**Product**
A tracked-limb humanoid robot for disaster response. It drives into damaged plants and buildings and works there with two hands, under remote control.

**Who needs it, and why**
- Plant operators and rescue services, who must close valves and clear debris where people can't go.
- We build each robot to order for one customer: 2 a year.

**Size and mass**
- No taller than 1.75 m when standing.
- Passes a 900 mm doorway.
- At most 230 kg ready to run, for a van's tail lift and a light hoist.

**Work**
- Hands reach at least 1.1 m from the shoulder.
- Holds 10 kg in each hand, at full stretch in any direction.
- Grips round bars and handles of 10 to 40 mm.
- Turns a 400 mm valve wheel with both hands.

**Driving**
- At least 0.3 m/s on the level.
- Climbs a 15 degree ramp with both hands loaded.

**Power**
- One hour on its own battery at a mean draw of 900 W.
- Never above 60 V DC, charging included.

**Safety**
- If power fails, it stays standing and holds its pose and its load.
- A stop button on the robot and a radio stop, each acting through two channels.
- After a stop, helpers can move a jammed limb by hand.
- A fall must not wreck the joints' gearing.

**Environment**
- Rain, dust and grit; no immersion.
- No loose cables that rubble could catch.

**Cost**
- Parts and bought-in work: at most €300,000 a robot.
- At two a year, tooling must pay for itself within one order.

---

**What the loads ask**

I size for 230 kg plus 20 kg in the hands. Standing on two feet, each leg then carries 250 × 9.81 / 2 = 1,226 N. If the footprint ends 333 mm ahead of the knee, the knee must hold 1,226 × 0.333 = 408 N m for as long as the robot stands.

An arm of 616 mm to the elbow, 333 mm to the wrist and 182 mm to the knuckle holds its load 76 mm further out. At the shoulder that is 98.1 N × 1.207 m = 118 N m. The arm's own weight more than doubles this; I estimate 270 N m in all.

On the ramp each track must pull 317 N against gravity, and about 118 N more at an assumed rolling resistance of 0.1.

**Standing without balancing**

Walking feet would cross steps, but a walker falls when its power fails. I lay the lower legs forward as long feet and put a track in each. The robot is then statically stable, and spring brakes keep it so. The price is that it can't step.

Tracks in the forearms too would give a crawling stance. But the forearm's far end must hold the wrist drive, just where a track's sprocket would go. Belt, actuator and bearings would also add almost 2 kg to an arm that is already near its limit. The forearms stay plain.

**Four like limbs from three drives**

The cost aim decides this layout. Twenty-eight axes, each with a drive of its own design, would never repay their engineering at two robots a year. Eighteen axes share three sizes of drum drive, and all four limbs have the same chain from torso to fork: pitch, roll, twist, bend.

- The root drive, 146 mm across, turns shoulder pitch, hip pitch and knee: 430 N m lasting, 660 peak. The knee's 408 N m settles its size; with more than half the weight on one leg, the brake must help to hold it.
- The large drive, 125 mm, turns the rolls, the twists and the elbow: 250 and 360 N m.
- The wrist drive, 95 mm, turns wrist pitch: 90 and 175 N m.

Each has a long-cup strain wave gear. The three gears average 586, 281 and 140 N m, above every lasting torque. The root motor gives 600 W, and 430 N m at 10 rpm asks 450 W, so the gear may lose up to a quarter. A planetary gear would cost less, but it leaves less room for a cable bore and adds play at the end of a long arm.

**Axis by axis**

- Shoulder pitch, arm ahead: 270 N m against 430.
- Shoulder roll, arm out to the side: 270 against 250 lasting and 360 peak. The motor holds this for minutes; the brake, 2.5 N m × 160 = 400 N m, holds it for any time.
- Elbow: 98.1 × 0.591 = 58 N m plus the forearm, against 250. Arm twist sees much the same with the elbow bent.
- Wrist pitch: 98.1 × 0.258 = 25 N m plus the hand, against 90.
- Wrist roll: 7.5 N m with the knuckle bent square, against 19.
- Wrist bend: 98.1 × 0.076 = 7.5 N m against 7.7. The fingers' own weight uses up the rest, so long holds go on the brake.
- Grip: 7.7 N m closes the fingers; the load then hangs in their crook with the brake on.
- Hip pitch, torso upright and both arms ahead: about 270 N m a side, against 430. The drawn lean of 12 degrees adds at most 1,226 × 0.091 = 112 N m.
- Hip roll: 1,226 N at the edge of an 80 mm belt is 49 N m, against 250.
- Thigh twist, scrubbing a foot round its heel with the weight spread evenly, at a friction of 0.8: 1,226 × 0.8 × 0.167 = 164 N m, against 250. With all of it on the toe it is 327, within the peak of 360.
- Neck tilt: 7.7 N m carries 5.6 kg at 140 mm, well above a printed head with 0.7 kg of sensors.

**A joint that slips before it breaks**

A fall drives the gear from its output side, and the brake can't give way fast enough. In each drum drive the gear's fixed ring is therefore held by friction: bronze on steel, six faces, under two disc springs. In the root drive 0.12 × 23,000 N × 0.0596 m × 6 = 990 N m, which is 1.5 times the peak. A shear pin would protect as well, but would leave the robot limp in the rubble. The clutch's teeth and pegs have 0.2 mm of play, which shows as a little lost motion when large torques reverse; an encoder on the output sees it.

**Yokes, tubes and forks**

At each roll joint two like yokes face each other. Each has a wide arm bolted to one end of the drum, and a narrow strap outside the other's arm, with an idler bearing between them, so the joint is held from both sides. Elbow and knee sit between the cheeks of a fork.

These pieces are milled and turned from 6061-T6. Castings would need patterns, which sixteen yokes a year would hardly repay. The limb tube's neck, 77 mm outside and 64 inside, sees 660,000 N mm / 23,400 mm³ = 28 MPa at the knee's peak and 42 when its clutch slips, against a yield of about 275, so a stronger alloy would gain nothing there. The root housing and its gear ring are 7075-T6, because beside the ring's thread and flutes only about 1.7 mm of wall is left.

**The track in the lower leg**

An 80 mm timing belt runs round a heel wheel on the knee drive's own drum and a 35-tooth sprocket in the toe. A stock actuator inside the sprocket gives 26 N m, or 26 / 0.0557 = 467 N, against the 435 N that the ramp asks. At 60 rpm the belt runs 350 mm a turn, 0.35 m/s. Acetal skids back it between the wheels. Slots at the toe tension it.

**Hands as slim as a hand**

A knuckle has 75 mm of width for two actuators, two outer fingers and a middle one. No stock unit gives 7.7 N m in a case 54 mm across and 30 long, so hand and neck actuators are built to order round flat gear sets. Driving the fingers by cords from the forearm would use stock motors, but the cords would have to pass wrist pitch, roll and bend, and each of these would pull on them as it turns. The fingers are milled from 7075-T6 and carry nitrile pads.

**Torso, skin and supply**

Two 5 mm plates, four 14 mm bulkheads, decks and ribs form a box that is laser cut, milled and screwed. The skin is 3 mm ABS, formed over simple moulds. Head and chest covers are printed, since neither repays a tool.

The battery holds 51.8 V × 25 Ah = 1,295 Wh. Stop button and radio stop lie in both channels of a safety relay, which opens two contactors and the line that feeds every gate driver and brake. A held switch on the back frees one limb at a time.

**Wires through the axes**

One harness a limb runs through the hollow drives, straps and tubes. It coils at roll joints, elbows and knees, twists loosely at pitch and twist joints, and passes the wrist roll by a slip ring. The twisting lengths are wearing parts.

**Building and servicing**

Each drum drive is built and tested on the bench. A limb grows outward from its first yoke, plugged up joint by joint under screwed panels. The front plate takes the decks first, then the finished limbs, on dowels. Battery, ribs, front shell, power bay, back plate and back shell follow, then neck and head. The back shell comes off while the robot hangs from its two lifting eyes.

**Check against the brief**

- Height 1.75 m: met, about 1.58 m with the arms lowered.
- Doorway 900 mm: missed. The hips pass at about 860 mm, but the shoulders measure 1,030. A chest narrow enough would not take computers and relay side by side. With the feet turned it could try sideways, on a footing only 80 mm deep. Each shoulder must come in by (1,030 − 860) / 2 = 85 mm, with computers, relay, radio, network switch and the controls on the back stacked in a chest that is more top-heavy and taller, by 1,750 − 1,580 = 170 mm at most.
- Mass 230 kg: to be weighed; the specification says 201 kg.
- Reach 1.1 m: met, about 1.27 m.
- 10 kg a hand in any direction: to be tested. Out to the side the shoulder's motor manages it for minutes, then its brake must hold; wrist bend and grip depend on the small actuators' brakes, which are ordered for 19 N m, 2.5 times the load's 7.5. With both loads held behind it, the body must lean forward, as the feet reach only ahead. The controller refuses every pose, here, on the ramp or sideways, that brings the centre of gravity near the footprint's edge.
- Bars of 10 to 40 mm, valve wheel: to be tested.
- 0.3 m/s: met, 0.35.
- Ramp: to be tested. The lasting pull of 467 N is only 7 % above the need, which rests on an assumed rolling resistance; the peak of 790 N is in reserve. The body must lean into the slope to stay over a 333 mm footprint.
- One hour at 900 W: met, 1.4 h.
- 60 V: met at rest and on charge, 57.4 V at most; whether the supply stays below 60 V while the drives brake is to be tested. First the energy that they feed back must be worked out, with the contactors open too; the model has no brake resistor to take it.
- Power failure: met for the drum drives, whose brakes hold 720, 400 and 120 N m against 408, 270 and 25 plus the hand; to be tested for the small actuators. Their brakes are ordered for the peak torque: 19 N m at the knuckle, where the load asks 7.5, and 44 at the track, where the ramp asks 317 × 0.0557 = 18.
- Two-channel stops: met, with two contacts in the button, two channels in the radio and two contactors in series.
- Freeing a limb: the switch opens its brakes; whether helpers can then turn the gears back by hand is to be tested, once the drag of gears and shorted motors is worked out. With a leg's brakes open the robot would drop, so the switch frees a leg only while the hoist bears the robot: the feed of its leg contacts runs through a socket on the back, and a load link in the hoist's sling, plugged in there, closes it above 150 kg, about three quarters of the weight. For a robot that already lies on the ground, a bridging plug takes the link's place; the supervisor keeps it like a key. Sling, link and plug come with the robot.
- Fall: missed. The drum drives' clutches are to be tested, but the small actuators of hands, neck and tracks have none: half the weight on one hand puts 1,226 × 0.076 = 93 N m on a knuckle that peaks at 19. All these actuators need slip clutches, and hands, neck and toes room for them; the tracks' actuators are stock units, so their clutches must sit in the sprockets. Neither these clutches nor the narrower chest is in the model that follows yet, and both hold up its release.
- Rain, dust and grit: seals, gaskets and filter mats are in place on drives, limbs and air vents, but not in the 2 mm gaps where the root drives leave the torso skin, nor behind the head's ear grilles, nor where the neck enters the head. All three places need them before the test.
- No loose cables: met; inside the wrist fork the wires lie sunk in an open groove.
- Cost: not costed. Before release, parts and bought-in work must be priced against €300,000, and the skin's moulds shown to pay within one order. Shared drives, like limbs, catalogue gear sizes and parts without hard tooling serve it. The hand and neck actuators, output bearings and disc springs, all made to order, work against it.

design.py (build123d, millimetres) builds the pieces and their assembly, and ends with product, the parts list, where each made piece names the folder of its shop programs. Part 1 of 5:

FILE: design.py
"""Disaster response humanoid: a rigid torso, a sensor head and four like limbs of drum drives, yokes and forks."""
import math
from collections import defaultdict, namedtuple

from build123d import *



# ---- Skeleton
SPINE = 437  # hip axis to shoulder axis
HIP_X, SHOULDER_X = 350, 445  # centre plane to the roll axes
LIMB = 616  # roll axis to elbow or knee
LINK = 333  # elbow to wrist, knee to the centre of the toe
KNUCKLE = 182  # wrist pitch axis to the hand's pivot
NECK_Y, NECK_Z = 6, 633  # tilt axis in the torso

# ---- Pose, in degrees
STANCE, LEAN, NOD = 7, 19, -15  # thighs back from upright, torso forward from the thighs, head against the torso
LEG_POSE = {"right": (STANCE, 12), "left": (6.6, -7)}  # the thigh's slope, which puts the sole on the floor, and its twist
ArmPose = namedtuple("ArmPose", "pitch roll twist elbow wrist turn")
ARM_POSE = {"right": ArmPose(32, 93, 48, 38, 41, 142), "left": ArmPose(210, 88, -55, -65, -8, 141)}
SIDE = {"right": -1, "left": 1}
SOLE_LIFT = 1  # the toes turn out, so the tracks stand on their edges

# ---- Ranges in degrees. Roll counts from straight out to the side; elbow, knee, wrist pitch and tilt from the straight limb; all others from the pose
FULL_TURN, SHOULDER_ROLL, ELBOW_RANGE, WRIST_RANGE, GRIP_RANGE = (-180, 180), (-100, 100), (-125, 125), (-90, 90), (-19, 60)
HANDS_PART = 6
HIP_PITCH, HIP_ROLL, KNEE_RANGE, PAN_RANGE, TILT_RANGE = (-120, 120), (15, 108), (-110, 110), (-90, 90), (-57, 33)
# The elbow's range ends short of the fork's floor, and the hip's inward range short of where its yokes meet.
# Each range is given on its own; the controller also keeps the open middle finger off the palm, the head off the antenna,
#   the limbs off each other and the floor, and the centre of gravity away from the footprint's edge
PAYLOAD, GRASP = 10, (0, -8, 76)  # kg in each hand, and where it is held: in the crook of the fingers, with the grip's brake on

# ---- Screws (ISO 4762, ISO 10642, ISO 7380) and fits
Metric = namedtuple("Metric", "pitch clear head sink key")
METRIC = {3: Metric(0.5, 3.4, 5.5, 6.5, 2.5), 4: Metric(0.7, 4.5, 7, 8, 3), 5: Metric(0.8, 5.5, 8.5, 9.5, 4),
          6: Metric(1, 6.6, 10, 11, 5), 8: Metric(1.25, 9, 13, 15, 6), 10: Metric(1.5, 11, 16, 18, 8)}
CONE_HEAD = 2.24  # a countersunk head, in diameters
PLAY, PRESS, BOND, RETAIN = 0.04, 0.09, 0.06, 0.02  # on the diameter: pilots, press fits, bonded seats, bearing rings in retaining compound
IN_LINE = 0.14  # on the diameter: an idler bearing that finds its place while the compound sets
LEAD = 0.5  # lead-in chamfer
DOWEL, DOWEL_TIGHT, DOWEL_FREE, DOWEL_LENGTH = 4, 3.98, 4.03, 10  # ISO 2338; the hole that keeps it is reamed under size, its mate beside a pilot over size
DOWEL_SLOT = (5.5, 4.04, 1.7)  # length, width, corner
PIN, PIN_TIGHT, PIN_FREE, PIN_LENGTH, PIN_HOLE = 5, 4.98, 5.03, 12, 7  # ISO 2338, beside each small bolt circle that carries a drive's torque
END_FLOAT = 0.5  # one ring of each idler bearing is free to slide this far

# ---- Drives. z runs from the output face to the rear
Stack = namedtuple("Stack", "front flange lip bearing hub thread seam motor shield")  # where each part ends or starts
Gear = namedtuple("Gear", "size ratio d width cup length boss boss_t pilot screws")  # catalogue sizes; length: from the cup's mounting face to the circular spline
Race = namedtuple("Race", "bore d ring seal lip screws")  # crossed roller bearing; ring: over its inner ring, whose lip has the output flange's threads
Spring = namedtuple("Spring", "d bore t cone shim_bore")  # two ring disc springs in series, under a DIN 988 shim
Pack = namedtuple("Pack", "collar face hub")  # the clutch: over its hub's collar, over the plates' faces, and the thickness of the hub's flange
PLATES = ("outer", "inner", "outer", "inner", "outer")
LINING_T, WEB_T, SHIELD_T, POST_H, BOARD_ROOM, COVER_T = 1, 3.5, 3, 4.5, 7.5, 10


class Drive(namedtuple("Drive", "name drum flutes flange stack gear race spring pack stator brake rear shield_pcd rear_screws out_screws lead rated peak rpm")):
    """One size of drum drive, and the levels that follow from its stack."""
    spline_z = property(lambda self: self.stack.hub + self.gear.length)
    pack_z = property(lambda self: self.spline_z - self.pack.hub - len(PLATES) * LINING_T)
    web_z = property(lambda self: self.spline_z + self.gear.width + LINING_T)
    stator_z = property(lambda self: self.web_z + WEB_T)
    board_z = property(lambda self: self.stack.shield + SHIELD_T + POST_H)
    end = property(lambda self: self.board_z + BOARD_ROOM)
    length = property(lambda self: self.end + COVER_T)


# The long-cup, high-torque sets of sizes 40, 32 and 25 bear 586, 281 and 140 N m on average, and 841, 484 and 217 N m at their repeated peak
ROOT = Drive("Root", 146, 72, 130, Stack(0.5, 10, 16.5, 26, 14, 30.5, 41, 93.5, 94), Gear(40, 160, 135, 17, 102, 34, 64, 4, 32, (10, 50, 20)),
             Race(105, 139, 121, 127, 74, (6, 88, 12)), Spring(130, 113, 4, 1.8, 105), Pack(109, 129, 3), (80, 115), 70, 126.5, 120.5, (6, 136), (6, 110), 40.5, 430, 660, 10)
LARGE = Drive("Large", 125, 60, 112, Stack(0.5, 10, 17, 26, 15, 46, 56, 88.5, 89), Gear(32, 160, 110, 14, 82, 28, 52, 3.5, 26, (8, 40, 16)),
              Race(85, 117, 100, 106, 62, (6, 76, 10)), Spring(105, 91, 3.3, 1.45, 85), Pack(88, 104.5, 2), (67, 88), 58, 100.5, 94, (6, 110), (5, 102), 40.5, 250, 360, 15)
WRIST = Drive("Wrist", 95, 0, 82, Stack(14, 19, 24.5, 31, 23, 46, 56, 85.5, 89), Gear(25, 120, 85, 10, 62, 24, 40, 3, 20, (6, 30, 12)),
              Race(65, 89, 76, 82, 50, (5, 64, 8)), Spring(80, 69, 2.7, 1.1, 63), Pack(67, 80.5, 2), (50, 66), 41, 78, 72, (5, 87), (6, 38), 31, 90, 175, 28)
SEAM_GAP, CUP_WALL, SEAL_T, RING_PITCH, RING_RELIEF = 0.4, 0.8, 3, 1, 1.5
SPRING_SITS, SHIM_T, TEETH, NOTCH_W, NOTCH_DEPTH, TOOTH_T, CLUTCH_GAP = 0.25, 0.5, 12, 10, 3.5, 2.7, 0.2  # the cone that is left of each spring; the clutch ring's teeth
PLATE_TEETH, PLATE_NOTCH, PEGS, PEG_D, PEG_H = 18, 6, 8, 6, 3  # the plates' teeth; the hub's pegs in the circular spline
CLAMP_T, CLAMP_EDGE, CLAMP_D = 4, 2.5, {ROOT: 68, LARGE: 56}  # ring under the flexspline's screws
FLUTE_R, FLUTE_DEPTH = 8, 0.6
PILOT, PILOT_H, NOSE = 64, 3, 50  # spigot on output flanges and covers; the wrist's output nose
HUB_SCREWS, HUB_PIN_PCD = (6, 52), 56  # the roll drives' bolt circle, under the straps' bosses
FLANGE_ANGLES = (15, 45, 135, 165, 195, 225, 315, 345)  # leaves the way free for wide arms and cables
HUB_ANGLES = [22.5 + 45 * k for k in range(8)]  # between the flexspline's screws
POST_ANGLES, POST_PCD, POST_D, BRAKE_ANGLES, BRAKE_PCD = (90, 240, 330), 66, 7, (30, 150, 270), 56
BRAKE_LENGTH, BRAKE_FLANGE, BRAKE_PLATE, BRAKE_DISC, END_TURNS, AIR_GAP = 17, (65, 3), 2, 2, 2.5, 0.5
SMALL_BEARING, HINGE_BEARING, REAR_BEARING, TUBE_BEARING, SHAFT_SEAL = (25, 37, 7), (50, 65, 7), (25, 32, 4), (17, 23, 4), (25, 32, 4)  # 6805, 61810, 6705, 6703
HUB_D, HUB_LENGTH, HUB_FLANGE = 41, 11, (46, 1)
SHAFT_BORE, SHAFT_COLLAR, SHAFT_HUB, SHAFT_FLAT, SHAFT_NOSE, SHAFT_TAIL = 20, 28.5, 27, 0.8, 6.5, 4.3
WIRE_TUBE, WIRE_BORE, WIRE_TUBE_THREAD, TUBE_FLATS, TUBE_SEAL = 18, 12, (16, 1, 9), (16, 3, 10), (17, 23, 3)  # flats: across, from the shoulder, long
WAVE_SPRING = (29, 31.8, 1.2)  # as it sits behind the motor shaft's rear bearing
MOTOR_RING, OUTPUT_RING, ENCODER_TOP = (41, 55), 34.6, 6.2  # two tracks each: 64 and 63, and 32 and 31 pole pairs
BOARD_D, BOARD_BORE, BOARD_T, WRIST_BOARD_D, MOTOR_PADS = 96, 18, 1.6, 72, (1.75, 1.6)
BUS_ANGLE, BUS_R, BUS_PINS = 65, 31, (13.1, 5, 1.9)  # the mouth of the keyed bus socket, AMASS XT30PW; its pins: behind the mouth, apart, and their holes
IN_ANGLE, OUT_ANGLE, MOTOR_ANGLE, BRAKE_LEAD_ANGLE, BRAKE_LEAD_R, PLUG_R, PLUG_H = 30, 300, 180, 0, 31, 20, 5
COVER_SPIGOT, COVER_BORE, COVER_RECESS, CORD, LEAD_PLUG = 5, {ROOT: 24, LARGE: 40}, 1.5, 1.5, (4.6, 6)
ROLL_COIL_R, ROLL_COIL_PITCH, ROLL_COIL_END, COVER_GROMMET_T = 14, 7, ((12.5, 40, 1.5), (11, 90, 5), (7, 150, 10.5), (6.5, 230, 18)), 4  # the harness's coil in a roll drive's cover; its run-out: radius, angle, rise

# ---- Yoke and strap: the hinge runs along y, the base lies at -z
YOKE_R, YOKE_REACH, YOKE_TOP, YOKE_LUG, YOKE_ROOT_R = 70, 157, 101, 139, 9.5
WIDE_ARM = (57.5, 72)
ARM_SEAT = LARGE.length / 2 + PILOT_H
STRAP_W, STRAP_Y, BOSS_D, BOSS_Y, BOSS_EDGE = 70, (78, 95), 72, (73, 97), 1.5
STRAP_MID, STRAP_SCREW, STRAP_SCREW_X, STRAP_WAY = sum(STRAP_Y) / 2, 8, 26, 13.5
YOKE_SEAT, YOKE_ROOM = 21, 26  # under the sunk screw heads; cable room in the base
TUNNEL_D, TUNNEL_END, TUNNEL_Z, TUNNEL_NECK = 63, 55, (3, 11), 14
STRAP_SEAT, STRAP_AXLE_BORE, AXLE_SEAT, HINGE_AXLE_BORE = 21, 19, 8, 44
YOKE_SLOPE = math.degrees(math.atan((YOKE_LUG - YOKE_TOP) / YOKE_R))
YOKE_PANEL_R, YOKE_PANEL_TOP, YOKE_PANEL_SCREW = 67, 3, (47, 40)  # the dark panel on the slope; all measured down it from its top edge
LIMB_PLUG, PLUG_DOWN, PLUG_BAY = (30, 32, 12), 28, (36, 29)  # under the panel: size, place, and width and depth of its bay
GASKET_W, GASKET_T, GASKET_SEAT = 4, 2, 1.4  # closed-cell foam round the bay, squeezed 30 %

# ---- Limb tube and fork: the hinge runs along x, the base lies at -z
FORK_W, FORK_R, FORK_TOP, FORK_FLOOR, FORK_GAP, FORK_FILLET, FORK_EDGE, FORK_CORNER = 150, 82, 190, 167, 106, 25, 3, 8
FORK_SPLIT = FORK_FLOOR - FORK_FILLET  # base and cheeks are bolted together here
TUBE_LENGTH = LIMB - FORK_TOP - YOKE_REACH - LARGE.length
TUBE_D, TUBE_NECK, TUBE_FLANGE, TUBE_FLANGE_T, TUBE_STEP, TUBE_WALL, TUBE_ROOM = 93, 77, 111, 11, 40, 4, (52, 124)
TUBE_SCREWS, TUBE_PIN_PCD, TUBE_PILOT, TUBE_WAY = (8, 44), 74, 28, 18
PLUG_D, PLUG_T, PLUG_ROOM = 59, 1.5, 10
CHEEK_SCREW_Y, CHEEK_DOWEL_Y, CHEEK_POCKET_Y, CHEEK_FLOOR = 72, 54, 46, 4
PANEL_T, PANEL_SUNK, PANEL_GAP, PANEL_CORNER = 2.5, 4, 0.4, 6
FORK_PANEL_Y, FORK_PANEL_TOP, FORK_PANEL_ARC, FORK_PANEL_SCREWS = 62, 170, 87, (54, (160, 82))
CAP_D, CAP_T, CAP_FLUTES, CAP_THREAD = 152, 3.5, 76, (16, 1, 6.5)
FORK_WAY, FORK_WAY_X, FORK_WAY_SLOPE = 9, 36, 40
CHEEK_WAY, CHEEK_WAY_X, COIL_R, CHEEK_POCKET_TOP, CHEEK_PLUG_AT, GROMMET = 12, -64, 14.5, -92, (5, -124), (6.8, 6)

# ---- Forearm and lower leg: a frame between two side plates, along z
Band = namedtuple("Band", "hub toe")  # radii of the band round a link
BAND, LINK_W, PLATE_T, FRAME_WALL, LINK_EDGE = Band(85, 55), 104, 10, 5, 4
LINK_STEP, LINK_LIP = 5, 3  # the band stands proud of the side plates, but for a lip on their inner faces
LINK_RIM, LINK_PANEL_ARC = 17, 79
DRIVE_SEAT = -LINK_W / 2 + 8
HINGE_FACE = DRIVE_SEAT + LARGE.end  # of elbow and wrist
LINK_SCREW_Z, LINK_PANEL_SCREW_Z, LINK_DOWEL_Z, RIB = (105, 185, 262), (128, 240), 145, 11
LINK_WINDOW, TERMINAL, TERMINAL_Z = (93, 262), (22, 44, 14), 135
LINK_GROOVE, POTTED_WIRES = (10, 4.5), 4.1  # the harness's groove under a drum's rim: wide, deep; across its three wires

# ---- Track, inside the lower leg and: a belt AT10 x 1120 with a guide K13, round a wheel on the knee's drum and a sprocket in the toe
BELT_W, BELT_T, BELT_TOOTH, GUIDE_W, GUIDE_H, GUIDE_GROOVE = 80, 5, 2.5, 11, 4, 13.5  # the guide stands GUIDE_H beyond the teeth
WHEEL_W, HEEL_D, HEEL_BORE, HEEL_BEARING = 82, 169, 152, (152.4, 165.1, 6.35)  # thin-section bearing JA060
SPROCKET_D, SPROCKET_TEETH, SPROCKET_GAP, SPROCKET_BORE, SPROCKET_WEB = 109.6, 35, (5.2, 7.5), 84, 8  # AT10: the gap's width at its floor and at its mouth
TRACK = Band(HEEL_D / 2 + BELT_T, SPROCKET_D / 2 + BELT_T - BELT_TOOTH)
TOE_SLOT, TOE_SLOT_SUNK, TOE_AXLE, TOE_AXLE_PCD = (-7, 2), 3, (44, 7), 34  # the toe slides back to take the belt, and forward to tension it
SKID_Z, SKID_T, SKID_GAP, SKID_SCREWS, TRACK_FRAME_Z = (72, 280), 8, 0.5, (25, (124, 226)), (70, 283)

# ---- Wrist and hand: the hinges run along x, the fingers along z
WRIST_R, WRIST_T, WRIST_BAR, WRIST_CORNER, WRIST_DRUM, WRIST_DRUM_END, WRIST_FLOOR = 27, 10, (76, 90), 20, 77, 118, 84
WRIST_CAP_D, WRIST_CAP_T, WRIST_CAP_THREAD, WRIST_AXLE_D = 60, 3, (8, 0.75, 5.5), 28
WRIST_GROOVE, WRIST_GROOVE_R, WRIST_GROMMET_BORE, WRIST_GROMMET_SUNK = (6, 4), 12.5, 3.2, 4
# Hand and neck are slimmer than any stock actuator of their torque: theirs are built to order round flat gear sets of sizes 14, 17 and 20
# In the knuckle's 30: output bearing 7, gear 11, a pancake motor with the brake in its rotor 9, encoder and driver 3. The tilt actuator has its bearing in a nose
Actuator = namedtuple("Actuator", "case length flange flange_t back_pcd front_pcd screw bore nose", defaults=[0])
TURN_ACTUATOR = Actuator(68, WRIST_DRUM_END - WRIST_FLOOR, 75, 5, 42, 68, 3, 12)
PAN_ACTUATOR = Actuator(78, 43, 77, 10, 56, 68, 4, 16)
KNUCKLE_ACTUATOR = Actuator(54, 30, 27, 0.5, 48, 21, 3, 6)
TILT_ACTUATOR = Actuator(54, 24, 28, 1.5, 44, 19, 3, 8, 12)
TRACK_ACTUATOR = Actuator(80, 54, 70, 9.5, 60, 58, 4, 12)  # a stock actuator of size 17
ACTUATOR_GAP, ACTUATOR_HUB, ACTUATOR_NOSE_D = 0.5, 7.8, 36
SLIP_RING = (14, 31, 34, 5)  # in the wrist roll's bore: where it starts, where case and rotor end, and the rotor's diameter
ACTUATOR_RATINGS = {"Wrist roll": (19, 37, 30, 100), "Neck pan": (19, 50, 30, 100), "Neck tilt": (7.7, 19, 30, 100), "Knuckle": (7.7, 19, 30, 100),
                    "Track": (26, 44, 60, 50)}  # lasting and peak N m, rpm, ratio
SENSOR_Z = WRIST_DRUM_END + ACTUATOR_GAP + TURN_ACTUATOR.flange_t
SENSOR_T, PALM_PCD, PALM_D, PALM_TOP, PALM_NECK, PALM_WAY = 13.5, 44, 60, 34, 24, (6.5, 2)
KNUCKLE_R, HAND_W, FINGER_BOSS_T, KNUCKLE_WEB, FINGER_X, THUMB_X, BLADE_Z = 31, 75, 3.5, 2.5, 13, 9, 33
FINGER_OUTLINE = ((31, 0), (31, 30, 100), (28, 100, 20), (22, 117, 4), (11, 116, 2), (11, 111, 2), (18, 104, 7), (13, 89, 20), (0, 78, 5), (-2, 55, 60), (-7, 25))
THUMB_OUTLINE = ((-31, 0), (-31, 30, 100), (-38, 130, 5), (-26, 138, 2), (-23, 132, 2), (-30, 118, 16), (-28, 95, 30), (-17, 79, 20), (-5, 71, 4), (-6, 25))
TIE_Y, TIE_Z, TIE_W, TIE_SUNK, THUMB_ROOM = 23.5, (43, 58), 10.5, 9.5, 42
PAD_T, FINGER_PAD, THUMB_PAD = 1.5, (20, (-20, 21, 84, 111)), (16, (-33, 0, 82, 130))  # width, and the part of the jaw that it covers
# The tips meet, and hook round bars of 10 to 40. At the grip's lasting torque a handle of 25 bears 50 N on the hooks and 90 N more on the pads

# ---- Torso: z up from the hip axis, the chest toward -y
TORSO_OUTLINE = ((102, -107, 26), (102, 90, 40), (195, 267, 40), (195, 519, 18), (169, 544, 18))  # half of it, with corner radii
TORSO_D, SHELL_WALL, SHELL_DRAFT, SHELL_EDGE, SHELL_SEAM, DRUM_NOTCH, NECK_NOTCH = 180, 3, 2.6, 9, 0.2, 150, 94
TORSO_TOP = TORSO_OUTLINE[-1][1]
FRAME_T, FRAME_INSET, BULKHEAD_T, BULKHEAD_H, BULKHEAD_SCREW_Z = 5, 13, 14, 160, (-66, -22, 22, 66)
BULKHEAD_DOWEL_Z, EYE_HOLE = (-44, 44), 38
FRAME_Y = TORSO_D / 2 - SHELL_WALL - FRAME_T
DECK_T, TRAY_Z, SHELF_Z, TOP_Z, BAY_Y = 12, 86, 332, 519, 40
DECKS = {"Battery tray": (TRAY_Z, 84, (-60, 0, 60)), "Computer shelf": (SHELF_Z, 150, (-135, -45, 45, 135)), "Top plate": (TOP_Z, 150, (-135, -45, 45, 135))}
WAIST_LENGTH, WAIST_INSET, WAIST_SCREWS = 144, 15, (-55, 0, 55)
BATTERY, BATTERY_SCREWS = (172, 120, 230), (70, (125, 290))
COMPUTER, COMPUTER_X, COMPUTER_Y = (48, 108, 125), (-58, 0, 58), -18
RADIO, RADIO_X, IMU, SAFETY_RELAY, SAFETY_RELAY_X = (60, 90, 30), 112, (44, 44, 24), (24, 100, 90), 100
BAY_T, POWER_BOARD, POWER_BOARD_Z, STANDOFF_H, BATTERY_WINDOW = 4, (150, 100), 180, 8, (-128, -100, 262, 308)
POWER_PLUGS = {"plus": (-12, 42), "minus": (67, 25), "right arm": (75, -8), "left arm": (-75, -8), "right leg": (35, -50), "left leg": (-35, -50),
               "neck": (-39, 50), "computer": (60, 50), "converter": (-59, 50), "run": (12, 50), "standby": (26, 50), "release": (42, 50), "inertial unit": (0, -50)}  # on the power board, seen from the back
LIMB_TERMINALS = (14, 8)  # M5: beside a limb's signal socket, and from the board's edge
CONTACTOR, CONVERTER, FUSE, BAY_ROW_Z = (40, 56, 34), (62, 58, 22), (30, 64, 26), 285
FAN, FAN_T, FAN_HOLES, FAN_X = 80, 25, 71.5, 45
STOP_AT, SOCKET_AT, SWITCH_AT, RELEASE_AT, HOIST_AT, PANEL_PART_D, PANEL_PART_SCREWS = (122, 452), (-122, 452), (-122, 388), (122, 388), (155, 326), 30, 24
PANEL_PARTS = {"Stop button": STOP_AT, "Charging socket": SOCKET_AT, "Main switch": SWITCH_AT, "Brake release": RELEASE_AT, "Hoist socket": HOIST_AT}
VENT_W, VENT_Z, VENT_PITCH, VENT_COUNT = 138, 412, 14, 7
LOUVRE, LOUVRE_WALL, LOUVRE_SCREWS, MAT_T, CHEST_MAT = (146, 100, 14), 2.5, (91, 42), 5, (214, 130)  # inside: width, height and the slats' depth
SERVICE_OPENING, DRIVER_HOLE = ((40, 120, 14), (112, 280, 14), (112, 335, 8), (85, 350, 8), (85, 478, 10)), 10
CLIPS, CLIP_BORE, CLIP_R, CLIP_ARM = {"arm": (132, 290), "leg": (35, 108)}, 6.8, 5, 10  # where each limb's harness is held
SHELL_SCREWS = ((60, -60), (88, 170), (150, 290), (120, 495))
CHEST_Z, CHEST_BASE, CHEST_FACE, CHEST_D, CHEST_WALL = 395, (258, 206, 34), (240, 186, 26), 45, 3
GRILLE, GRILLE_T, CHEST_SCREWS = (222, 164, 12), 3, (97, 72)
SHIELD_OUTLINE = ((28, 47, 9), (39, 4, 60), (31, -26, 26), (11, -39, 26))
SLOT_COUNT, SLOT_PITCH, SLOT_W, SLOT_SLOPE, SLOT_TOP, SLOT_START, SLOT_END = 11, 10, 4, 15, 61, 15, 106
COLLAR_BASE, COLLAR_TOP, COLLAR_Z, COLLAR_GLUE, COLLAR_ROOM = ((27, -64), (92, 44), (80, 76)), ((23, -43), (52, 20), (36, 53)), 584, 0.15, 0.6
ANTENNA_AT, ANTENNA_LENGTH, ANTENNA_WELL = (-116, 62), 168, (20, 9)  # its socket stands in a well in the top plate, clear of the shell
TNC, TNC_BODY, TNC_FLANGE, TNC_NUT = (11.1, 0.907, 10), (12.7, 0.907, 10), (17, 2), (16, 3)  # TNC bulkhead jack: 7/16-28 for the plug, 1/2-28 for its nut

# ---- Neck and head: z up from the tilt axis
NECK_BASE_D, NECK_BASE_T, NECK_R, NECK_CHEEK, NECK_BOSS, NECK_CAP_L = 84, 10, 31, (17, 27), (56, 3), 30
NECK_RING_D, NECK_RING_T = 88, 6
NECK_FOOT = TOP_Z + DECK_T + PAN_ACTUATOR.length + ACTUATOR_GAP + PAN_ACTUATOR.flange_t + NECK_RING_T - NECK_Z
NECK_LINK_W, NECK_LINK_R, STEM_Y, STEM_TOP, NECK_WAY, NECK_BUSH = 32, 19, 15, 72, 7, (8, 10)
HEAD_Y, HEAD_LID_Y, HEAD_WALL, HEAD_TOP, HEAD_STEP, HEAD_JAW, HEAD_CHIN, HEAD_ROUND, HEAD_EDGE = (-74, 64), 57, 3, 252, (109, 149), (86, 68), (24, 46), 30, 5
EYE, EYE_X, EYE_Z, EYE_SUNK, VISOR_OUTLINE = (42, 62), 81, 187, 5, ((20, 62), (68, 76), (68, 129))
EYE_BAR, CAMERA_Z = (193, 197), 175  # a bar parts each eye window; the camera looks out below it
EAR_Y, EAR_Z, EAR_RIBS, PANE_T = (-52, 52), (157, 212), 11, 2
HEAD_PLATE_T, HEAD_SCREWS = 5, ((72, 140), (52, 232))
CAMERA, SCANNER = (29, 29, 44), (100, 52, 82)

X, Y, Z = Vector(1, 0, 0), Vector(0, 1, 0), Vector(0, 0, 1)
Drilled = namedtuple("Drilled", "at way kind d depth through head")
DRILLED = []  # the hole table of the piece that is being built


# ================================================================ features

def cos(angle):
    return math.cos(math.radians(angle))


def sin(angle):
    return math.sin(math.radians(angle))


def point(frame, *p):
    return (frame * Pos(*p)).position


def heading(frame, way):
    return point(frame, way) - frame.position


def facing(at, way, x_dir=None):
    """The place of a piece that stands at a point, with its z along `way`."""
    return Plane(origin=at, x_dir=x_dir, z_dir=way).location


def circle_of(pcd, angles, z=0):
    """Points on a bolt circle about z; a number in place of the angles spaces that many evenly."""
    angles = [360 * k / angles for k in range(angles)] if isinstance(angles, int) else angles
    return [Vector(pcd / 2 * cos(a), pcd / 2 * sin(a), z) for a in angles]


def about_x(points, x):
    """A pattern about z laid on the plane at x, its x along z."""
    return [Vector(x, p.Y, p.X) for p in points]


def about_y(points, y):
    return [Vector(p.X, y, p.Y) for p in points]


def both(half):
    """An outline from its right half."""
    return [*half, *((-p[0], *p[1:]) for p in reversed(half) if p[0])]


def broken(points):
    """The corners of a section; a third number chamfers that corner."""
    corners = []
    for before, p, after in zip([points[-1], *points], points, [*points[1:], points[0]]):
        here = Vector(*p[:2])
        corners += [here + (Vector(*q[:2]) - here).normalized() * p[2] for q in (before, after)] if len(p) > 2 else [here]
    return [(c.X, c.Y) for c in corners]


def outline(points):
    """A closed sketch; a third number rounds that corner."""
    with BuildSketch() as sketch:
        turn = sum(a[0] * b[1] - a[1] * b[0] for a, b in zip(points, [*points[1:], points[0]]))
        Polygon(*(p[:2] for p in (points if turn > 0 else points[::-1])), align=None)
        for p in points:
            if len(p) > 2:
                fillet(sketch.vertices().sort_by_distance(Vector(*p[:2]))[0], p[2])
    return sketch.sketch


def disc(d, at=(0, 0)):
    with BuildSketch() as sketch, Locations(at):
        Circle(d / 2)
    return sketch.sketch


def oblong(u0, u1, v0, v1, r=0):
    with BuildSketch() as sketch, Locations(((u0 + u1) / 2, (v0 + v1) / 2)):
        RectangleRounded(abs(u1 - u0), abs(v1 - v0), r) if r else Rectangle(abs(u1 - u0), abs(v1 - v0))
    return sketch.sketch


def inset(shape, by):
    with BuildSketch() as sketch:
        add(shape)
        offset(amount=-by)
    return sketch.sketch


def pad(sketch, axis, start, end, mode=Mode.ADD):
    """Extrudes a sketch along x (drawn in y, z), y (drawn in x, z) or z."""
    plane = Plane.YZ.offset(start) if axis is X else Plane.XZ.offset(-start) if axis is Y else Plane.XY.offset(start)
    extrude(plane * sketch, abs(end - start), dir=axis * math.copysign(1, end - start), mode=mode)


def pocket(sketch, axis, start, end):
    pad(sketch, axis, start, end, Mode.SUBTRACT)


def turned(section):
    """Revolves a half section (r, z) about z."""
    revolve(Plane.XZ * outline(broken(section)), Axis.Z)


def sleeve(bore, d, start, end, lead=0):
    """The half section of a plain ring."""
    edge = (lead,) if lead else ()
    return [(bore / 2, start, *edge), (d / 2, start, *edge), (d / 2, end, *edge), (bore / 2, end, *edge)]


def sink(points, way, steps, kind, d, depth, through=True, head=0):
    """Cuts holes that enter at the points, from the side `way`. steps: (diameter, depth) down the wall."""
    wall = [(0, -steps[0][1]), *((w / 2, -z) for w, z in steps), *([(0, -steps[-1][1])] if steps[-1][0] else [])]
    cutter = Solid.revolve((Plane.XZ * outline(wall)).face(), 360, Axis.Z)
    with Locations(*(Plane(p, z_dir=way) for p in points)):
        add(cutter, mode=Mode.SUBTRACT)
    DRILLED.extend(Drilled(Vector(p), way, kind, d, depth, through, head) for p in points)


def thread_relief(m, pitch):
    """Radius and width of the undercut at a stud's shoulder."""
    return m / 2 - 0.75 * pitch, 1.6 * pitch


def stud_outline(m, pitch, length, shoulder):
    """Part of a half section: a thread that points to -z, from its tip to the shoulder."""
    root, relief = thread_relief(m, pitch)
    return [(m / 2, shoulder - length, 0.7 * pitch), (m / 2, shoulder - relief - m / 2 + root), (root, shoulder - relief), (root, shoulder)]


def drill_point(d, depth):
    return [(d, depth), (0, depth + d / 2 * sin(20) / cos(20))]


def drilled(points, way, d, depth, through=True, kind="drill"):
    sink(points, way, [(d, 0), *([(d, depth)] if through else drill_point(d, depth))], kind, d, depth, through)


def bored(at, way, d, depth):
    """A seat that fits, H7, with its lead-in."""
    sink([Vector(at)], way, [(d + 2 * LEAD, 0), (d, LEAD), (d, depth)], "bore", d, depth, through=False)


def seat_for(bearing):
    return bearing[1] + RETAIN


def journal_for(bearing):
    return bearing[0] - RETAIN


def dowelled(points, way, depth, d=DOWEL_FREE, through=False):
    drilled(points, way, d, depth, through, "ream")


def dowel_pair(points, way, depth, through=False):
    """Two dowels in a row along y: one locates the piece; the other, in a slot, only keeps it from turning."""
    fixed, free = points
    dowelled([fixed], way, depth, DOWEL, through)
    with BuildSketch(Plane(free, x_dir=Y, z_dir=way)) as slot:
        RectangleRounded(*DOWEL_SLOT)
    extrude(slot.sketch, -depth, mode=Mode.SUBTRACT)


def tapped(points, way, m, depth, through=False, pitch=None):
    pitch = pitch or METRIC[m].pitch
    core = [] if through else [(m - pitch, depth), *drill_point(m - pitch, depth + 2.5 * pitch)]
    sink(points, way, [(m, 0), (m, depth), *core], "tap", m, depth, through, pitch)


def cleared(points, way, m, depth, sunk=0):
    head = [(METRIC[m].sink, 0), (METRIC[m].sink, sunk)] if sunk else []
    sink(points, way, [*head, (METRIC[m].clear, sunk), (METRIC[m].clear, depth)], "clear", m, depth, head=sunk)


def countersunk(points, way, m, depth):
    mouth, clear = CONE_HEAD * m, METRIC[m].clear
    sink(points, way, [(mouth, 0), (clear, (mouth - clear) / 2), (clear, depth)], "cone", m, depth, head=mouth)


def fluted(d, count, start, end):
    """Shallow round flutes along a drum, which leave its ribs."""
    if count:
        with BuildSketch() as flutes, PolarLocations(d / 2 + FLUTE_R - FLUTE_DEPTH, count):
            Circle(FLUTE_R)
        pocket(flutes.sketch, Z, start, end)


def edges_on(part, axis, level):
    """The edges that lie in the plane square to the axis at that level."""
    return part.edges().filter_by(lambda e: all(abs((e @ t).dot(axis) - level) < 1e-4 for t in (0, 0.3, 0.6, 1)))


def make_turned(section):
    with BuildPart() as piece:
        turned(section)
    return piece.part


def make_plate(sketch, thickness):
    with BuildPart() as plate:
        pad(sketch, Z, 0, thickness)
    return plate.part


# ================================================================ standard parts

def make_screw(standard, m, length):
    size = METRIC[m]
    shank = [(0, -length), (m / 2, -length, min(0.1 * m, 0.6))]
    head, top, key = {
        "ISO4762": ([(m / 2, 0), (size.head / 2, 0), (size.head / 2, m, m / 10), (0, m)], m, size.key),
        "ISO7380": ([(m / 2, 0), (0.95 * m, 0), (0.9 * m, 0.2 * m), (0.4 * m, 0.55 * m), (0, 0.55 * m)], 0.55 * m, 0.6 * m),
        "ISO10642": ([(m / 2, (1 - CONE_HEAD) * m / 2), (CONE_HEAD * m / 2, 0), (0, 0)], 0, 0.65 * m)}[standard]
    with BuildPart() as screw:
        turned(shank + head)
        with BuildSketch(Plane.XY.offset(top)):
            RegularPolygon(key / 2, 6, major_radius=False)
        extrude(amount=-(0.55 if standard == "ISO4762" else 0.35) * m, mode=Mode.SUBTRACT)
    return screw.part


def make_dowel(d=DOWEL, length=DOWEL_LENGTH):
    return make_turned([(0, 0), (d / 2, 0, d / 10), (d / 2, length, d / 10), (0, length)])


def make_insert():
    return make_turned(sleeve(4, 5, -6, 0))


def make_inner_ring(bearing):
    bore, outside, width = bearing
    return make_turned(sleeve(bore, bore + 0.32 * (outside - bore), 0, width))


def make_outer_ring(bearing):
    bore, outside, width = bearing
    return make_turned(sleeve(bore + 0.33 * (outside - bore), outside, 0, width))


def make_o_ring(bore, cord):
    with BuildPart() as ring:
        Torus((bore + cord) / 2, cord / 2)
    return ring.part


def make_lip_seal(shaft, d, front, back):
    lip, rim = shaft / 2, d / 2
    return make_turned([(rim, front), (rim, back), (rim - 0.7, back), (rim - 0.7, front + 0.7), (lip + 0.7, front + 0.9), (lip + 0.5, back - 0.6), (lip - 0.03, back - 0.8), (lip + 0.3, front)])


# ================================================================ drum drives

def rear_holes(size, z):
    """The wrist drive is screwed on one side only, where the forearm's panel covers the heads."""
    return circle_of(size.rear_screws[1], FLANGE_ANGLES[2:6] if size is WRIST else FLANGE_ANGLES, z)


def out_holes(size, z=0):
    return circle_of(size.out_screws[1], HUB_ANGLES[1:4] + HUB_ANGLES[5:] if size is WRIST else FLANGE_ANGLES, z)


def nose_pins(z=0):
    return circle_of(WRIST.out_screws[1], HUB_ANGLES[::4], z)


def hub_holes(z=0):
    return circle_of(HUB_SCREWS[1], HUB_ANGLES, z)


def hub_pin(z=0):
    return circle_of(HUB_PIN_PCD, [0], z)


def dowel_at(screws, z=0):
    return circle_of(screws[1], [0], z)


def race_holes(size, z):
    return circle_of(*size.race.screws[1:], z)


def cup_holes(size, z):
    return circle_of(size.gear.screws[1], 8, z)


def shield_holes(size, z):
    return circle_of(size.shield_pcd, BRAKE_ANGLES, z)


def brake_holes(z):
    return circle_of(BRAKE_PCD, BRAKE_ANGLES, z)


def post_holes(z):
    return circle_of(POST_PCD, POST_ANGLES, z)


def brake_lead_at(z):
    return circle_of(2 * BRAKE_LEAD_R, [BRAKE_LEAD_ANGLE], z)


def motor_lead_at(size, z):
    return circle_of(2 * size.lead, [MOTOR_ANGLE], z)


def o_ring_bore(size):
    return size.rear - 2.5


def ring_thread(size):
    """Diameter, pitch and length of the thread on the housing's nose. The output bearing passes through it."""
    return size.race.d + 2 * RING_PITCH, RING_PITCH, size.stack.seam + SEAM_GAP - size.stack.thread


def teeth(size, width):
    with BuildSketch() as sketch, PolarLocations(size.gear.d / 2, TEETH):
        Rectangle(NOTCH_W, width)
    return sketch.sketch


def plate_teeth(d, width):
    """The clutch plates' teeth, or their notches, across that diameter."""
    with BuildSketch() as sketch, PolarLocations(d / 2, PLATE_TEETH):
        Rectangle(2 * PLATE_NOTCH, width)
    return sketch.sketch


def peg_circle(size):
    return (size.pack.collar + size.pack.face) / 2


def housing_section(size):
    """The nose pilots the circular spline inside and the gear ring outside, and its tip bears on the output bearing."""
    stack, r, bore, pilot, shoulder = size.stack, size.drum / 2, size.gear.d / 2, (size.race.d - RETAIN) / 2, size.stack.seam + SEAM_GAP
    (crest, start, _), *run_out = stud_outline(*ring_thread(size), shoulder)
    return [(HUB_D / 2, size.web_z), (bore, size.web_z), (bore, stack.bearing, 0.3), (pilot, stack.bearing, 0.3), (pilot, start - RING_PITCH / 2), (crest, start + RING_PITCH / 2), *run_out,
            (r, shoulder, LEAD), (r, size.end, 0.3), (size.rear / 2, size.end, LEAD), (size.rear / 2, stack.shield), (size.stator[1] / 2, stack.shield, LEAD),
            (size.stator[1] / 2, size.stator_z), (HUB_D / 2, size.stator_z, LEAD)]


def make_housing(size):
    stack = size.stack
    with BuildPart() as housing:
        turned(housing_section(size))
        fluted(size.drum, size.flutes, stack.seam, size.end)
        pocket(teeth(size, NOTCH_W), Z, stack.bearing, stack.bearing + NOTCH_DEPTH)
        tapped(rear_holes(size, size.end), Z, size.rear_screws[0], 14)
        tapped(shield_holes(size, stack.shield), Z, 3, 6.5)
    return housing.part


def gear_ring_section(size, bore=None):
    """A union nut. While a press holds the clutch springs down it is run home, with thread lock, and clamps the output bearing to the housing's nose.
    The root drive's, which is thinnest, is of 7075 like its housing: springs and a tilt of 450 N m take it to 170 MPa."""
    stack, r, lip, seat, crest = size.stack, size.drum / 2, size.flange / 2 + 0.5, size.race.d / 2, ring_thread(size)[0] / 2
    relief = stack.thread - RING_RELIEF
    thread = [(bore / 2, stack.seam, 0.8), (bore / 2, relief + 0.2)] if bore else [(crest, stack.seam, 0.3), (crest, stack.thread), (crest + 0.2, stack.thread), (crest + 0.2, relief), (seat + 0.3, relief)]
    return [(lip, stack.front, 0.3), (r, stack.front, LEAD), (r, stack.seam, LEAD), *thread, (seat, relief - 0.3), (seat, stack.flange), (lip, stack.flange)]


def make_gear_ring(size):
    with BuildPart() as ring:
        turned(gear_ring_section(size))
        fluted(size.drum, size.flutes, size.stack.front, size.stack.seam)
    return ring.part


def output_flange_section(size):
    """One piece pilots the bearing's inner ring and the flexspline."""
    stack, gear, r, bore, ring = size.stack, size.gear, size.flange / 2, WIRE_BORE / 2, size.race.ring / 2
    lip, cup, top = (size.race.lip - PLAY) / 2, (gear.pilot - RETAIN) / 2, stack.hub + gear.boss_t
    if size is WRIST:
        face = [(bore, 0, 1), (NOSE / 2, 0, LEAD), (NOSE / 2, stack.front)]
    else:
        face = [(bore, -PILOT_H, 1), ((PILOT - PLAY) / 2, -PILOT_H, LEAD), ((PILOT - PLAY) / 2, 0)]
    return [*face, (r, face[-1][1], 0.3), (r, stack.flange - 0.5), (ring, stack.flange - 0.5), (ring, stack.flange), (lip, stack.flange),
            (lip, stack.hub, LEAD), (cup, stack.hub), (cup, top, 0.3), (bore, top)]


def make_output_flange(size):
    stack, m, (cup_m, _, cup_screw) = size.stack, size.race.screws[0], size.gear.screws
    with BuildPart() as flange:
        turned(output_flange_section(size))
        tapped([Vector(0, 0, stack.hub + size.gear.boss_t)], Z, WIRE_TUBE_THREAD[0], WIRE_TUBE_THREAD[2] + 1.5, pitch=WIRE_TUBE_THREAD[1])
        if size is ROOT:
            tapped(cup_holes(size, stack.hub), Z, cup_m, stack.hub + PILOT_H, through=True)
        else:
            tapped(cup_holes(size, stack.hub), Z, cup_m, cup_screw - size.gear.boss_t - CLAMP_T * (size in CLAMP_D) + 2)
        if size is WRIST:
            countersunk(race_holes(size, stack.front), -Z, m, stack.flange - stack.front)
            tapped(out_holes(size), -Z, size.out_screws[0], 12)
            dowelled(nose_pins(), -Z, PIN_HOLE, PIN_TIGHT)
        else:
            cleared(race_holes(size, 0), -Z, m, stack.flange, sunk=m + 0.5)
            tapped(out_holes(size), -Z, size.out_screws[0], stack.flange, through=True)
            dowelled(dowel_at(size.out_screws), -Z, 6, DOWEL_TIGHT)
        if size is LARGE:
            tapped(hub_holes(-PILOT_H), -Z, HUB_SCREWS[0], 12)
            dowelled(hub_pin(-PILOT_H), -Z, PIN_HOLE, PIN_TIGHT)
    return flange.part


def clamp_ring_section(size):
    """Its rounded edge keeps the screws' load on the flexspline's boss, off the diaphragm."""
    floor, bore, r = size.stack.hub + size.gear.boss_t, size.gear.pilot / 2, CLAMP_D[size] / 2
    return [(bore, floor), (r, floor, CLAMP_EDGE), (r, floor + CLAMP_T), (bore, floor + CLAMP_T)]


def make_clamp_ring(size):
    with BuildPart() as ring:
        revolve(Plane.XZ * outline(clamp_ring_section(size)), Axis.Z)
        cleared(cup_holes(size, size.stack.hub + size.gear.boss_t + CLAMP_T), Z, size.gear.screws[0], CLAMP_T)
    return ring.part


def spring_top(size, count=2):
    return size.stack.bearing + count * (size.spring.t + SPRING_SITS)


def lining_bore(size):
    return size.gear.cup + 4


def clutch_ring_section(size):
    """A web between springs and plates; one skirt round the springs ends in the teeth, the other holds the outer plates."""
    skirt, r, crest, bore = size.spring.d / 2 + 0.3, size.gear.d / 2 - CLUTCH_GAP, size.race.d / 2 - CLUTCH_GAP, size.pack.collar / 2 + CLUTCH_GAP
    tip, seat, rim, basket = size.stack.bearing + CLUTCH_GAP, spring_top(size) + SHIM_T, size.spline_z - 1, size.pack.face / 2 + CLUTCH_GAP
    return [(skirt, tip, 0.3), (crest, tip), (crest, tip + TOOTH_T), (r, tip + TOOTH_T), (r, rim, 0.3), (basket, rim, 0.3), (basket, size.pack_z),
            (bore, size.pack_z, 0.3), (bore, seat, 0.3), (skirt, seat)]


def make_clutch_ring(size):
    """Its teeth stand in the notches of the housing's nose, where they can follow 0.6 of wear."""
    tip = size.stack.bearing + CLUTCH_GAP
    with BuildPart() as ring:
        turned(clutch_ring_section(size))
        pocket(disc(size.drum) - teeth(size, NOTCH_W - CLUTCH_GAP), Z, tip, tip + TOOTH_T + LEAD)
        pocket(plate_teeth(size.gear.d, PLATE_NOTCH), Z, size.pack_z, size.spline_z)
    return ring.part


def clutch_hub_section(size):
    (collar, face, flange), bore = size.pack, size.gear.cup / 2 + 1
    return [(bore, size.pack_z - 0.5, 0.3), (collar / 2, size.pack_z - 0.5, 0.3), (collar / 2, size.spline_z - flange), (face / 2, size.spline_z - flange), (face / 2, size.spline_z), (bore, size.spline_z)]


def make_clutch_hub(size):
    """Its pegs stand in the circular spline, and its collar carries the inner plates."""
    with BuildPart() as hub:
        turned(clutch_hub_section(size))
        pocket(plate_teeth(size.gear.cup, PLATE_NOTCH), Z, size.pack_z - 0.5, size.spline_z - size.pack.hub)
        with BuildSketch(Plane.XY.offset(size.spline_z)), PolarLocations(peg_circle(size) / 2, PEGS):
            Circle(PEG_D / 2)
        extrude(amount=PEG_H)
    return hub.part


def make_outer_plate(size):
    """Bronze on steel, in the gear's grease, at 7 MPa: with the lining behind the circular spline the clutch has six faces."""
    with BuildSketch() as plate:
        add(plate_teeth(size.gear.d, PLATE_NOTCH - CLUTCH_GAP) & disc(size.gear.d - 3 * CLUTCH_GAP))
        Circle(size.pack.face / 2)
        Circle(size.pack.collar / 2 + CLUTCH_GAP, mode=Mode.SUBTRACT)
    return make_plate(plate.sketch, LINING_T)


def make_inner_plate(size):
    with BuildSketch() as plate:
        Circle(size.pack.face / 2)
        Circle(size.pack.collar / 2 + CLUTCH_GAP, mode=Mode.SUBTRACT)
        add(plate_teeth(size.gear.cup, PLATE_NOTCH - CLUTCH_GAP))
        Circle(size.gear.cup / 2 + 1, mode=Mode.SUBTRACT)
    return make_plate(plate.sketch, LINING_T)


def make_clutch_lining(size):
    """Bonded behind the circular spline; the bond carries 0.6 MPa."""
    return make_turned(sleeve(lining_bore(size), size.gear.d - 1, 0, LINING_T))


def make_clutch_spring(size):
    """Made to order. A pair, pressed through 3.1, 2.4 or 1.7, gives 23, 15 or 10 kN; at a friction of 0.12 the clutch then slips at 990, 530 or 265 N m,
    which is 1.5 times the drive's peak, and under the gear's momentary peak. It still holds the peak at a friction of 0.08 or after 0.6 of wear,
    and the lasting torque with both. It is run in on the bench and set by the shim before the output encoder is bonded."""
    (d, bore, t, *_), foot, top = size.spring, size.stack.bearing, spring_top(size, 1)
    return make_turned([(d / 2 - 1, foot), (d / 2, foot), (d / 2, foot + t), (bore / 2 + 1, top), (bore / 2, top), (bore / 2, top - t)])


def make_clutch_shim(size):
    return make_turned(sleeve(size.spring.shim_bore, size.spring.d, spring_top(size), spring_top(size) + SHIM_T))


def shaft_hub_section():
    """It holds the shaft's front bearing, and the seal that keeps the gear's grease from the brake. z = 0 lies on the rear of the housing's web."""
    r, seat, seal, (flange, top) = (HUB_D - RETAIN) / 2, seat_for(SMALL_BEARING) / 2, SHAFT_SEAL[1] / 2, HUB_FLANGE
    floor = top - SMALL_BEARING[2]
    return [(seal, -HUB_LENGTH, 0.3), (r, -HUB_LENGTH, LEAD), (r, 0), (flange / 2, 0), (flange / 2, top), (seat, top, 0.3), (seat, floor), (seal, floor)]


def make_shaft_hub():
    return make_turned(shaft_hub_section())


def rear_bearing_z(size):
    return size.stack.shield + SHIELD_T - 1 - WAVE_SPRING[2] - REAR_BEARING[2]


def tube_bearing_z(size):
    return size.stack.shield + SHAFT_TAIL - TUBE_BEARING[2]


def tube_seal_z(size):
    return tube_bearing_z(size) - END_FLOAT - TUBE_SEAL[2]


def shaft_flats(size):
    """(height over the axis, from, to) of the flat that drives the wave generator, and of that for rotor and brake disc."""
    hub = size.stator_z - HUB_LENGTH - 1
    return [(SMALL_BEARING[0] / 2 - SHAFT_FLAT, hub - SHAFT_NOSE, hub), (SHAFT_HUB / 2 - SHAFT_FLAT, size.stator_z + END_TURNS, rear_bearing_z(size))]


def shaft_section(size):
    (_, nose, _), (_, rotor, rear) = shaft_flats(size)
    journal, front, tail = journal_for(SMALL_BEARING) / 2, size.stator_z + HUB_FLANGE[1], size.stack.shield + SHAFT_TAIL
    seat, floor = seat_for(TUBE_BEARING) / 2, tube_seal_z(size)
    return [(SHAFT_BORE / 2, nose, 0.3), (journal, nose, LEAD), (journal, front), (SHAFT_COLLAR / 2, front), (SHAFT_COLLAR / 2, rotor), (SHAFT_HUB / 2, rotor), (SHAFT_HUB / 2, rear, 0.3),
            (journal, rear), (journal, tail, 0.3), (seat, tail, 0.3), (seat, floor), (SHAFT_BORE / 2, floor)]


def make_motor_shaft(size):
    """The wrist drive has the large drive's."""
    with BuildPart() as shaft:
        turned(shaft_section(size))
        for height, start, end in shaft_flats(size):
            pocket(oblong(height, SHAFT_HUB, -SHAFT_HUB, SHAFT_HUB), Z, start, end)
    return shaft.part


def wire_tube_section(size):
    """It is tightened into the output flange by its flats, with thread lock, and brings the joint's angle to the rear, where it runs in a seal and a bearing inside the motor shaft."""
    shoulder, journal, step, end = size.stack.hub + size.gear.boss_t, journal_for(TUBE_BEARING) / 2, tube_seal_z(size) - 2, size.stack.shield + ENCODER_TOP
    return [(WIRE_BORE / 2, shoulder - WIRE_TUBE_THREAD[2]), *stud_outline(*WIRE_TUBE_THREAD, shoulder), (WIRE_TUBE / 2, shoulder), (WIRE_TUBE / 2, step),
            (journal, step), (journal, end, LEAD), (WIRE_BORE / 2, end, LEAD)]


def tube_flats_z(size):
    return size.stack.hub + size.gear.boss_t + TUBE_FLATS[1]


def make_wire_tube(size):
    with BuildPart() as tube:
        turned(wire_tube_section(size))
        for s in (-1, 1):
            pocket(oblong(s * TUBE_FLATS[0] / 2, s * WIRE_TUBE, -WIRE_TUBE, WIRE_TUBE), Z, tube_flats_z(size), tube_flats_z(size) + TUBE_FLATS[2])
    return tube.part


def make_wave_spring():
    """The rear bearing's outer ring slides in the shield, so that the spring takes up the lengths of shaft and housing."""
    return make_turned(sleeve(*WAVE_SPRING[:2], 0, WAVE_SPRING[2]))


def shield_section(size):
    seat, r, face, front = seat_for(REAR_BEARING) / 2, (size.rear - PLAY) / 2, size.stack.shield, rear_bearing_z(size)
    back, floor = face + SHIELD_T, front + REAR_BEARING[2] + WAVE_SPRING[2]
    return [(seat, front, 0.3), (seat + 3, front, 0.3), (seat + 3, face), (r, face, LEAD), (r, back, 0.3), (seat - 1, back), (seat - 1, floor), (seat, floor)]


def make_end_shield(size):
    back = size.stack.shield + SHIELD_T
    with BuildPart() as shield:
        turned(shield_section(size))
        for p in post_holes(0):
            pad(disc(POST_D, (p.X, p.Y)), Z, back, size.board_z)
        cleared(shield_holes(size, back), Z, 3, SHIELD_T)
        countersunk(brake_holes(back), Z, 3, SHIELD_T)
        tapped(post_holes(size.board_z), Z, 3, SHIELD_T + POST_H, through=True)
        drilled(motor_lead_at(size, back) + brake_lead_at(back), Z, LEAD_PLUG[1], SHIELD_T)
    return shield.part


def make_lead_plug():
    """It stands in the end shield; its crimped pins enter contact sockets in the board as that is set down."""
    return make_turned(sleeve(LEAD_PLUG[0], LEAD_PLUG[1] + 0.1, -SHIELD_T, POST_H - 0.6))

def cover_section(size):
    spigot, tip, groove, r, roof = (size.rear - PLAY) / 2, size.end - COVER_SPIGOT, o_ring_bore(size) / 2, size.drum / 2, size.end + COVER_RECESS
    return [(spigot - 3, tip), (spigot, tip, LEAD), (spigot, tip + 1.5), (groove, tip + 1.5), (groove, tip + 3.5), (spigot, tip + 3.5), (spigot, size.end),
            (r, size.end, 0.3), (r, size.length, 0.3), ((PILOT - PLAY) / 2, size.length), ((PILOT - PLAY) / 2, size.length + PILOT_H, LEAD),
            (COVER_BORE[size] / 2, size.length + PILOT_H, 1), (COVER_BORE[size] / 2, roof, 1), (spigot - 3, roof)]


def make_drive_cover(size):
    with BuildPart() as cover:
        turned(cover_section(size))
        fluted(size.drum, size.flutes, size.end, size.length)
        cleared(rear_holes(size, size.length), Z, size.rear_screws[0], COVER_T, sunk=6.5 if size is LARGE else 0)
        if size is LARGE:
            tapped(hub_holes(size.length + PILOT_H), Z, HUB_SCREWS[0], COVER_T + PILOT_H - COVER_RECESS, through=True)
            dowelled(hub_pin(size.length + PILOT_H), Z, PIN_HOLE, PIN_TIGHT)
    return cover.part


def make_cover_grommet():
    return make_turned(sleeve(GROMMET[0], COVER_BORE[LARGE] + 0.8, -COVER_GROMMET_T, 0))


def bus_pins(z):
    behind, apart, _ = BUS_PINS
    return [point(Rot(0, 0, BUS_ANGLE), BUS_R + behind, s * apart / 2, z) for s in (-1, 1)]


def make_driver_board():
    with BuildPart() as board:
        turned(sleeve(BOARD_BORE, BOARD_D, 0, BOARD_T))
        drilled(post_holes(BOARD_T), Z, 3.2, BOARD_T)
        drilled([p + motor_lead_at(LARGE, BOARD_T)[0] for p in circle_of(2 * MOTOR_PADS[0], 3)], Z, MOTOR_PADS[1], BOARD_T)
        drilled(bus_pins(BOARD_T), Z, BUS_PINS[2], BOARD_T)
    return board.part


def make_wrist_driver():
    with BuildPart() as driver:
        turned(sleeve(BOARD_BORE, WRIST_BOARD_D, 0, BOARD_T))
        turned(sleeve(2 * PLUG_R, POST_PCD - 7, BOARD_T, BOARD_T + 5))
        drilled(post_holes(BOARD_T), Z, 3.2, BOARD_T)
    return driver.part


def make_cross_roller_outer(size):
    """Made to order, as the bearings of gear makers' own units are. Neither ring has holes beside its race, which leaves room for large rollers:
    the large drive's bears a static moment of 1650 N m."""
    stack, seal, r, bore = size.stack, size.race.seal / 2, (size.race.d - RETAIN) / 2, size.race.ring / 2 + 0.5
    return make_turned([(seal, stack.flange), (r, stack.flange, LEAD), (r, stack.bearing, 0.3), (bore, stack.bearing), (bore, stack.flange + SEAL_T), (seal, stack.flange + SEAL_T)])


def make_cross_roller_inner(size):
    stack, race, back = size.stack, size.race, size.stack.bearing - 0.5
    with BuildPart() as ring:
        turned([(race.lip / 2, stack.flange, LEAD), (race.ring / 2, stack.flange), (race.ring / 2, back), (race.bore / 2, back), (race.bore / 2, stack.lip), (race.lip / 2, stack.lip)])
        tapped(race_holes(size, stack.flange), -Z, race.screws[0], stack.lip - stack.flange, through=True)
    return ring.part


def make_output_seal(size):
    return make_lip_seal(size.race.ring, size.race.seal, size.stack.flange + 0.2, size.stack.flange + SEAL_T)


def make_circular_spline(size):
    with BuildPart() as spline:
        turned(sleeve(size.gear.cup + 0.4, size.gear.d - RETAIN, size.spline_z, size.web_z - LINING_T, 0.3))
        drilled(circle_of(peg_circle(size), PEGS, size.spline_z), -Z, PEG_D + CLUTCH_GAP, PEG_H + 1, kind="flat")
    return spline.part


def make_flexspline(size):
    gear, face, r, rim = size.gear, size.stack.hub, size.gear.cup / 2, size.web_z - LINING_T - 0.5
    floor = face + gear.boss_t
    with BuildPart() as cup:
        turned([(gear.pilot / 2, face, LEAD), (gear.boss / 2, face), (gear.boss / 2, floor - CUP_WALL), (r, floor - CUP_WALL, 0.5), (r, rim), (r - CUP_WALL, rim), (r - CUP_WALL, floor), (gear.pilot / 2, floor)])
        cleared(cup_holes(size, floor), Z, gear.screws[0], gear.boss_t)
    return cup.part


def make_wave_generator(size):
    """A dished plug, which leaves room for the shaft's hub."""
    d, bore, (flat, start, end) = size.gear.cup - 2 * CUP_WALL - 0.4, SMALL_BEARING[0] + RETAIN, shaft_flats(size)[0]
    with BuildPart() as generator:
        turned(sleeve(bore, bore + 8, start, end))
        turned(sleeve(bore, d - 12, end - 3, end))
        turned(sleeve(d - 14, d, size.spline_z + 1, size.web_z - LINING_T - 1))
        pad(oblong(flat + BOND / 2, bore / 2 + 0.5, -5, 5), Z, start, end)
    return generator.part


def make_stator(size):
    """With 18.5 or 21.5 of iron the lasting torque asks a shear of 19, 14 or 14 kPa in the air gap."""
    (bore, d), front, back = size.stator, size.stator_z, size.stack.motor
    return make_turned([(bore / 2 + 1, front + 0.5), (d / 2 - 2, front + 0.5), (d / 2 - 2, front), ((d - BOND) / 2, front), ((d - BOND) / 2, back, LEAD),
                        (bore / 2, back), (bore / 2, front + END_TURNS), (bore / 2 + 1, front + END_TURNS)])


def make_rotor(size):
    """A bell, with the brake inside it."""
    r, hub, (flat, start, _), end = size.stator[0] / 2 - AIR_GAP, (SHAFT_HUB + BOND) / 2, shaft_flats(size)[1], size.stack.motor - END_TURNS - 0.5
    with BuildPart() as rotor:
        turned([(hub, start), (r, start), (r, end), (r - 3.5, end), (r - 3.5, start + 3), (hub + 2.5, start + 3), (hub + 2.5, start + 4.5), (hub, start + 4.5)])
        pad(oblong(flat + BOND / 2, hub + 0.5, -5, 5), Z, start, start + 4.5)
    return rotor.part


def brake_disc_z(size):
    return size.stack.shield - BRAKE_LENGTH + BRAKE_PLATE + 0.2


def make_brake(size):
    """Counter plate, spacer and magnet body are one unit round the disc; the armature and its springs lie in the body."""
    r, bore, hub, back = size.brake / 2, SHAFT_HUB / 2 + 0.7, REAR_BEARING[1] / 2 + 3.2, size.stack.shield
    front, plate, armature, step = back - BRAKE_LENGTH, brake_disc_z(size) - 0.2, brake_disc_z(size) + BRAKE_DISC + 0.2, rear_bearing_z(size) - END_FLOAT
    with BuildPart() as brake:
        turned([(bore, front), (r, front), (r, back), (hub, back), (hub, step), (bore, step), (bore, armature), (r - 1.5, armature), (r - 1.5, plate), (bore, plate)])
        turned(sleeve(2 * hub, BRAKE_FLANGE[0], back - BRAKE_FLANGE[1], back))
        tapped(brake_holes(back), Z, 3, *((BRAKE_FLANGE[1], True) if size is WRIST else (6,)))
        if size is WRIST:
            drilled(motor_lead_at(size, back), Z, 4.5, BRAKE_FLANGE[1])
    return brake.part


def make_brake_disc(size):
    flat, start = shaft_flats(size)[1][0], brake_disc_z(size)
    with BuildPart() as plate:
        turned(sleeve(SHAFT_HUB + BOND, size.brake - 4, start, start + BRAKE_DISC))
        pad(oblong(flat + BOND / 2, SHAFT_HUB / 2 + 0.5, -5, 5), Z, start, start + BRAKE_DISC)
    return plate.part


def make_motor_encoder():
    """z = 0 lies on the end shield's seat. The field of poles so narrow ends within 2 mm, so the two rings don't disturb each other.
    Neither has a shoulder: a gauge on the shield's posts holds each 1.3 under the board's seat while its bond sets."""
    bore, (inside, outside), under = (REAR_BEARING[0] + RETAIN) / 2, MOTOR_RING, SHIELD_T + 0.3
    return make_turned([(bore, SHIELD_T - 1), (bore + 1, SHIELD_T - 1), (bore + 1, under), (outside / 2, under), (outside / 2, ENCODER_TOP), (inside / 2, ENCODER_TOP), (inside / 2, SHAFT_TAIL), (bore, SHAFT_TAIL)])


def make_output_encoder():
    return make_turned(sleeve(TUBE_BEARING[0] + RETAIN, OUTPUT_RING, SHAFT_TAIL + END_FLOAT, ENCODER_TOP))


# ================================================================ shoulder and hip yokes

def yoke_screws():
    """Where the heads of the base's screws bear: on the flat by the wide arm, sunk in the slope by the strap."""
    return [Vector(p.X, p.Y, -YOKE_TOP if p.Y > 0 else YOKE_SEAT - YOKE_REACH) for p in out_holes(ROOT)]


def strap_screws(z):
    return [Vector(x, -STRAP_MID, z) for x in (-STRAP_SCREW_X, STRAP_SCREW_X)]
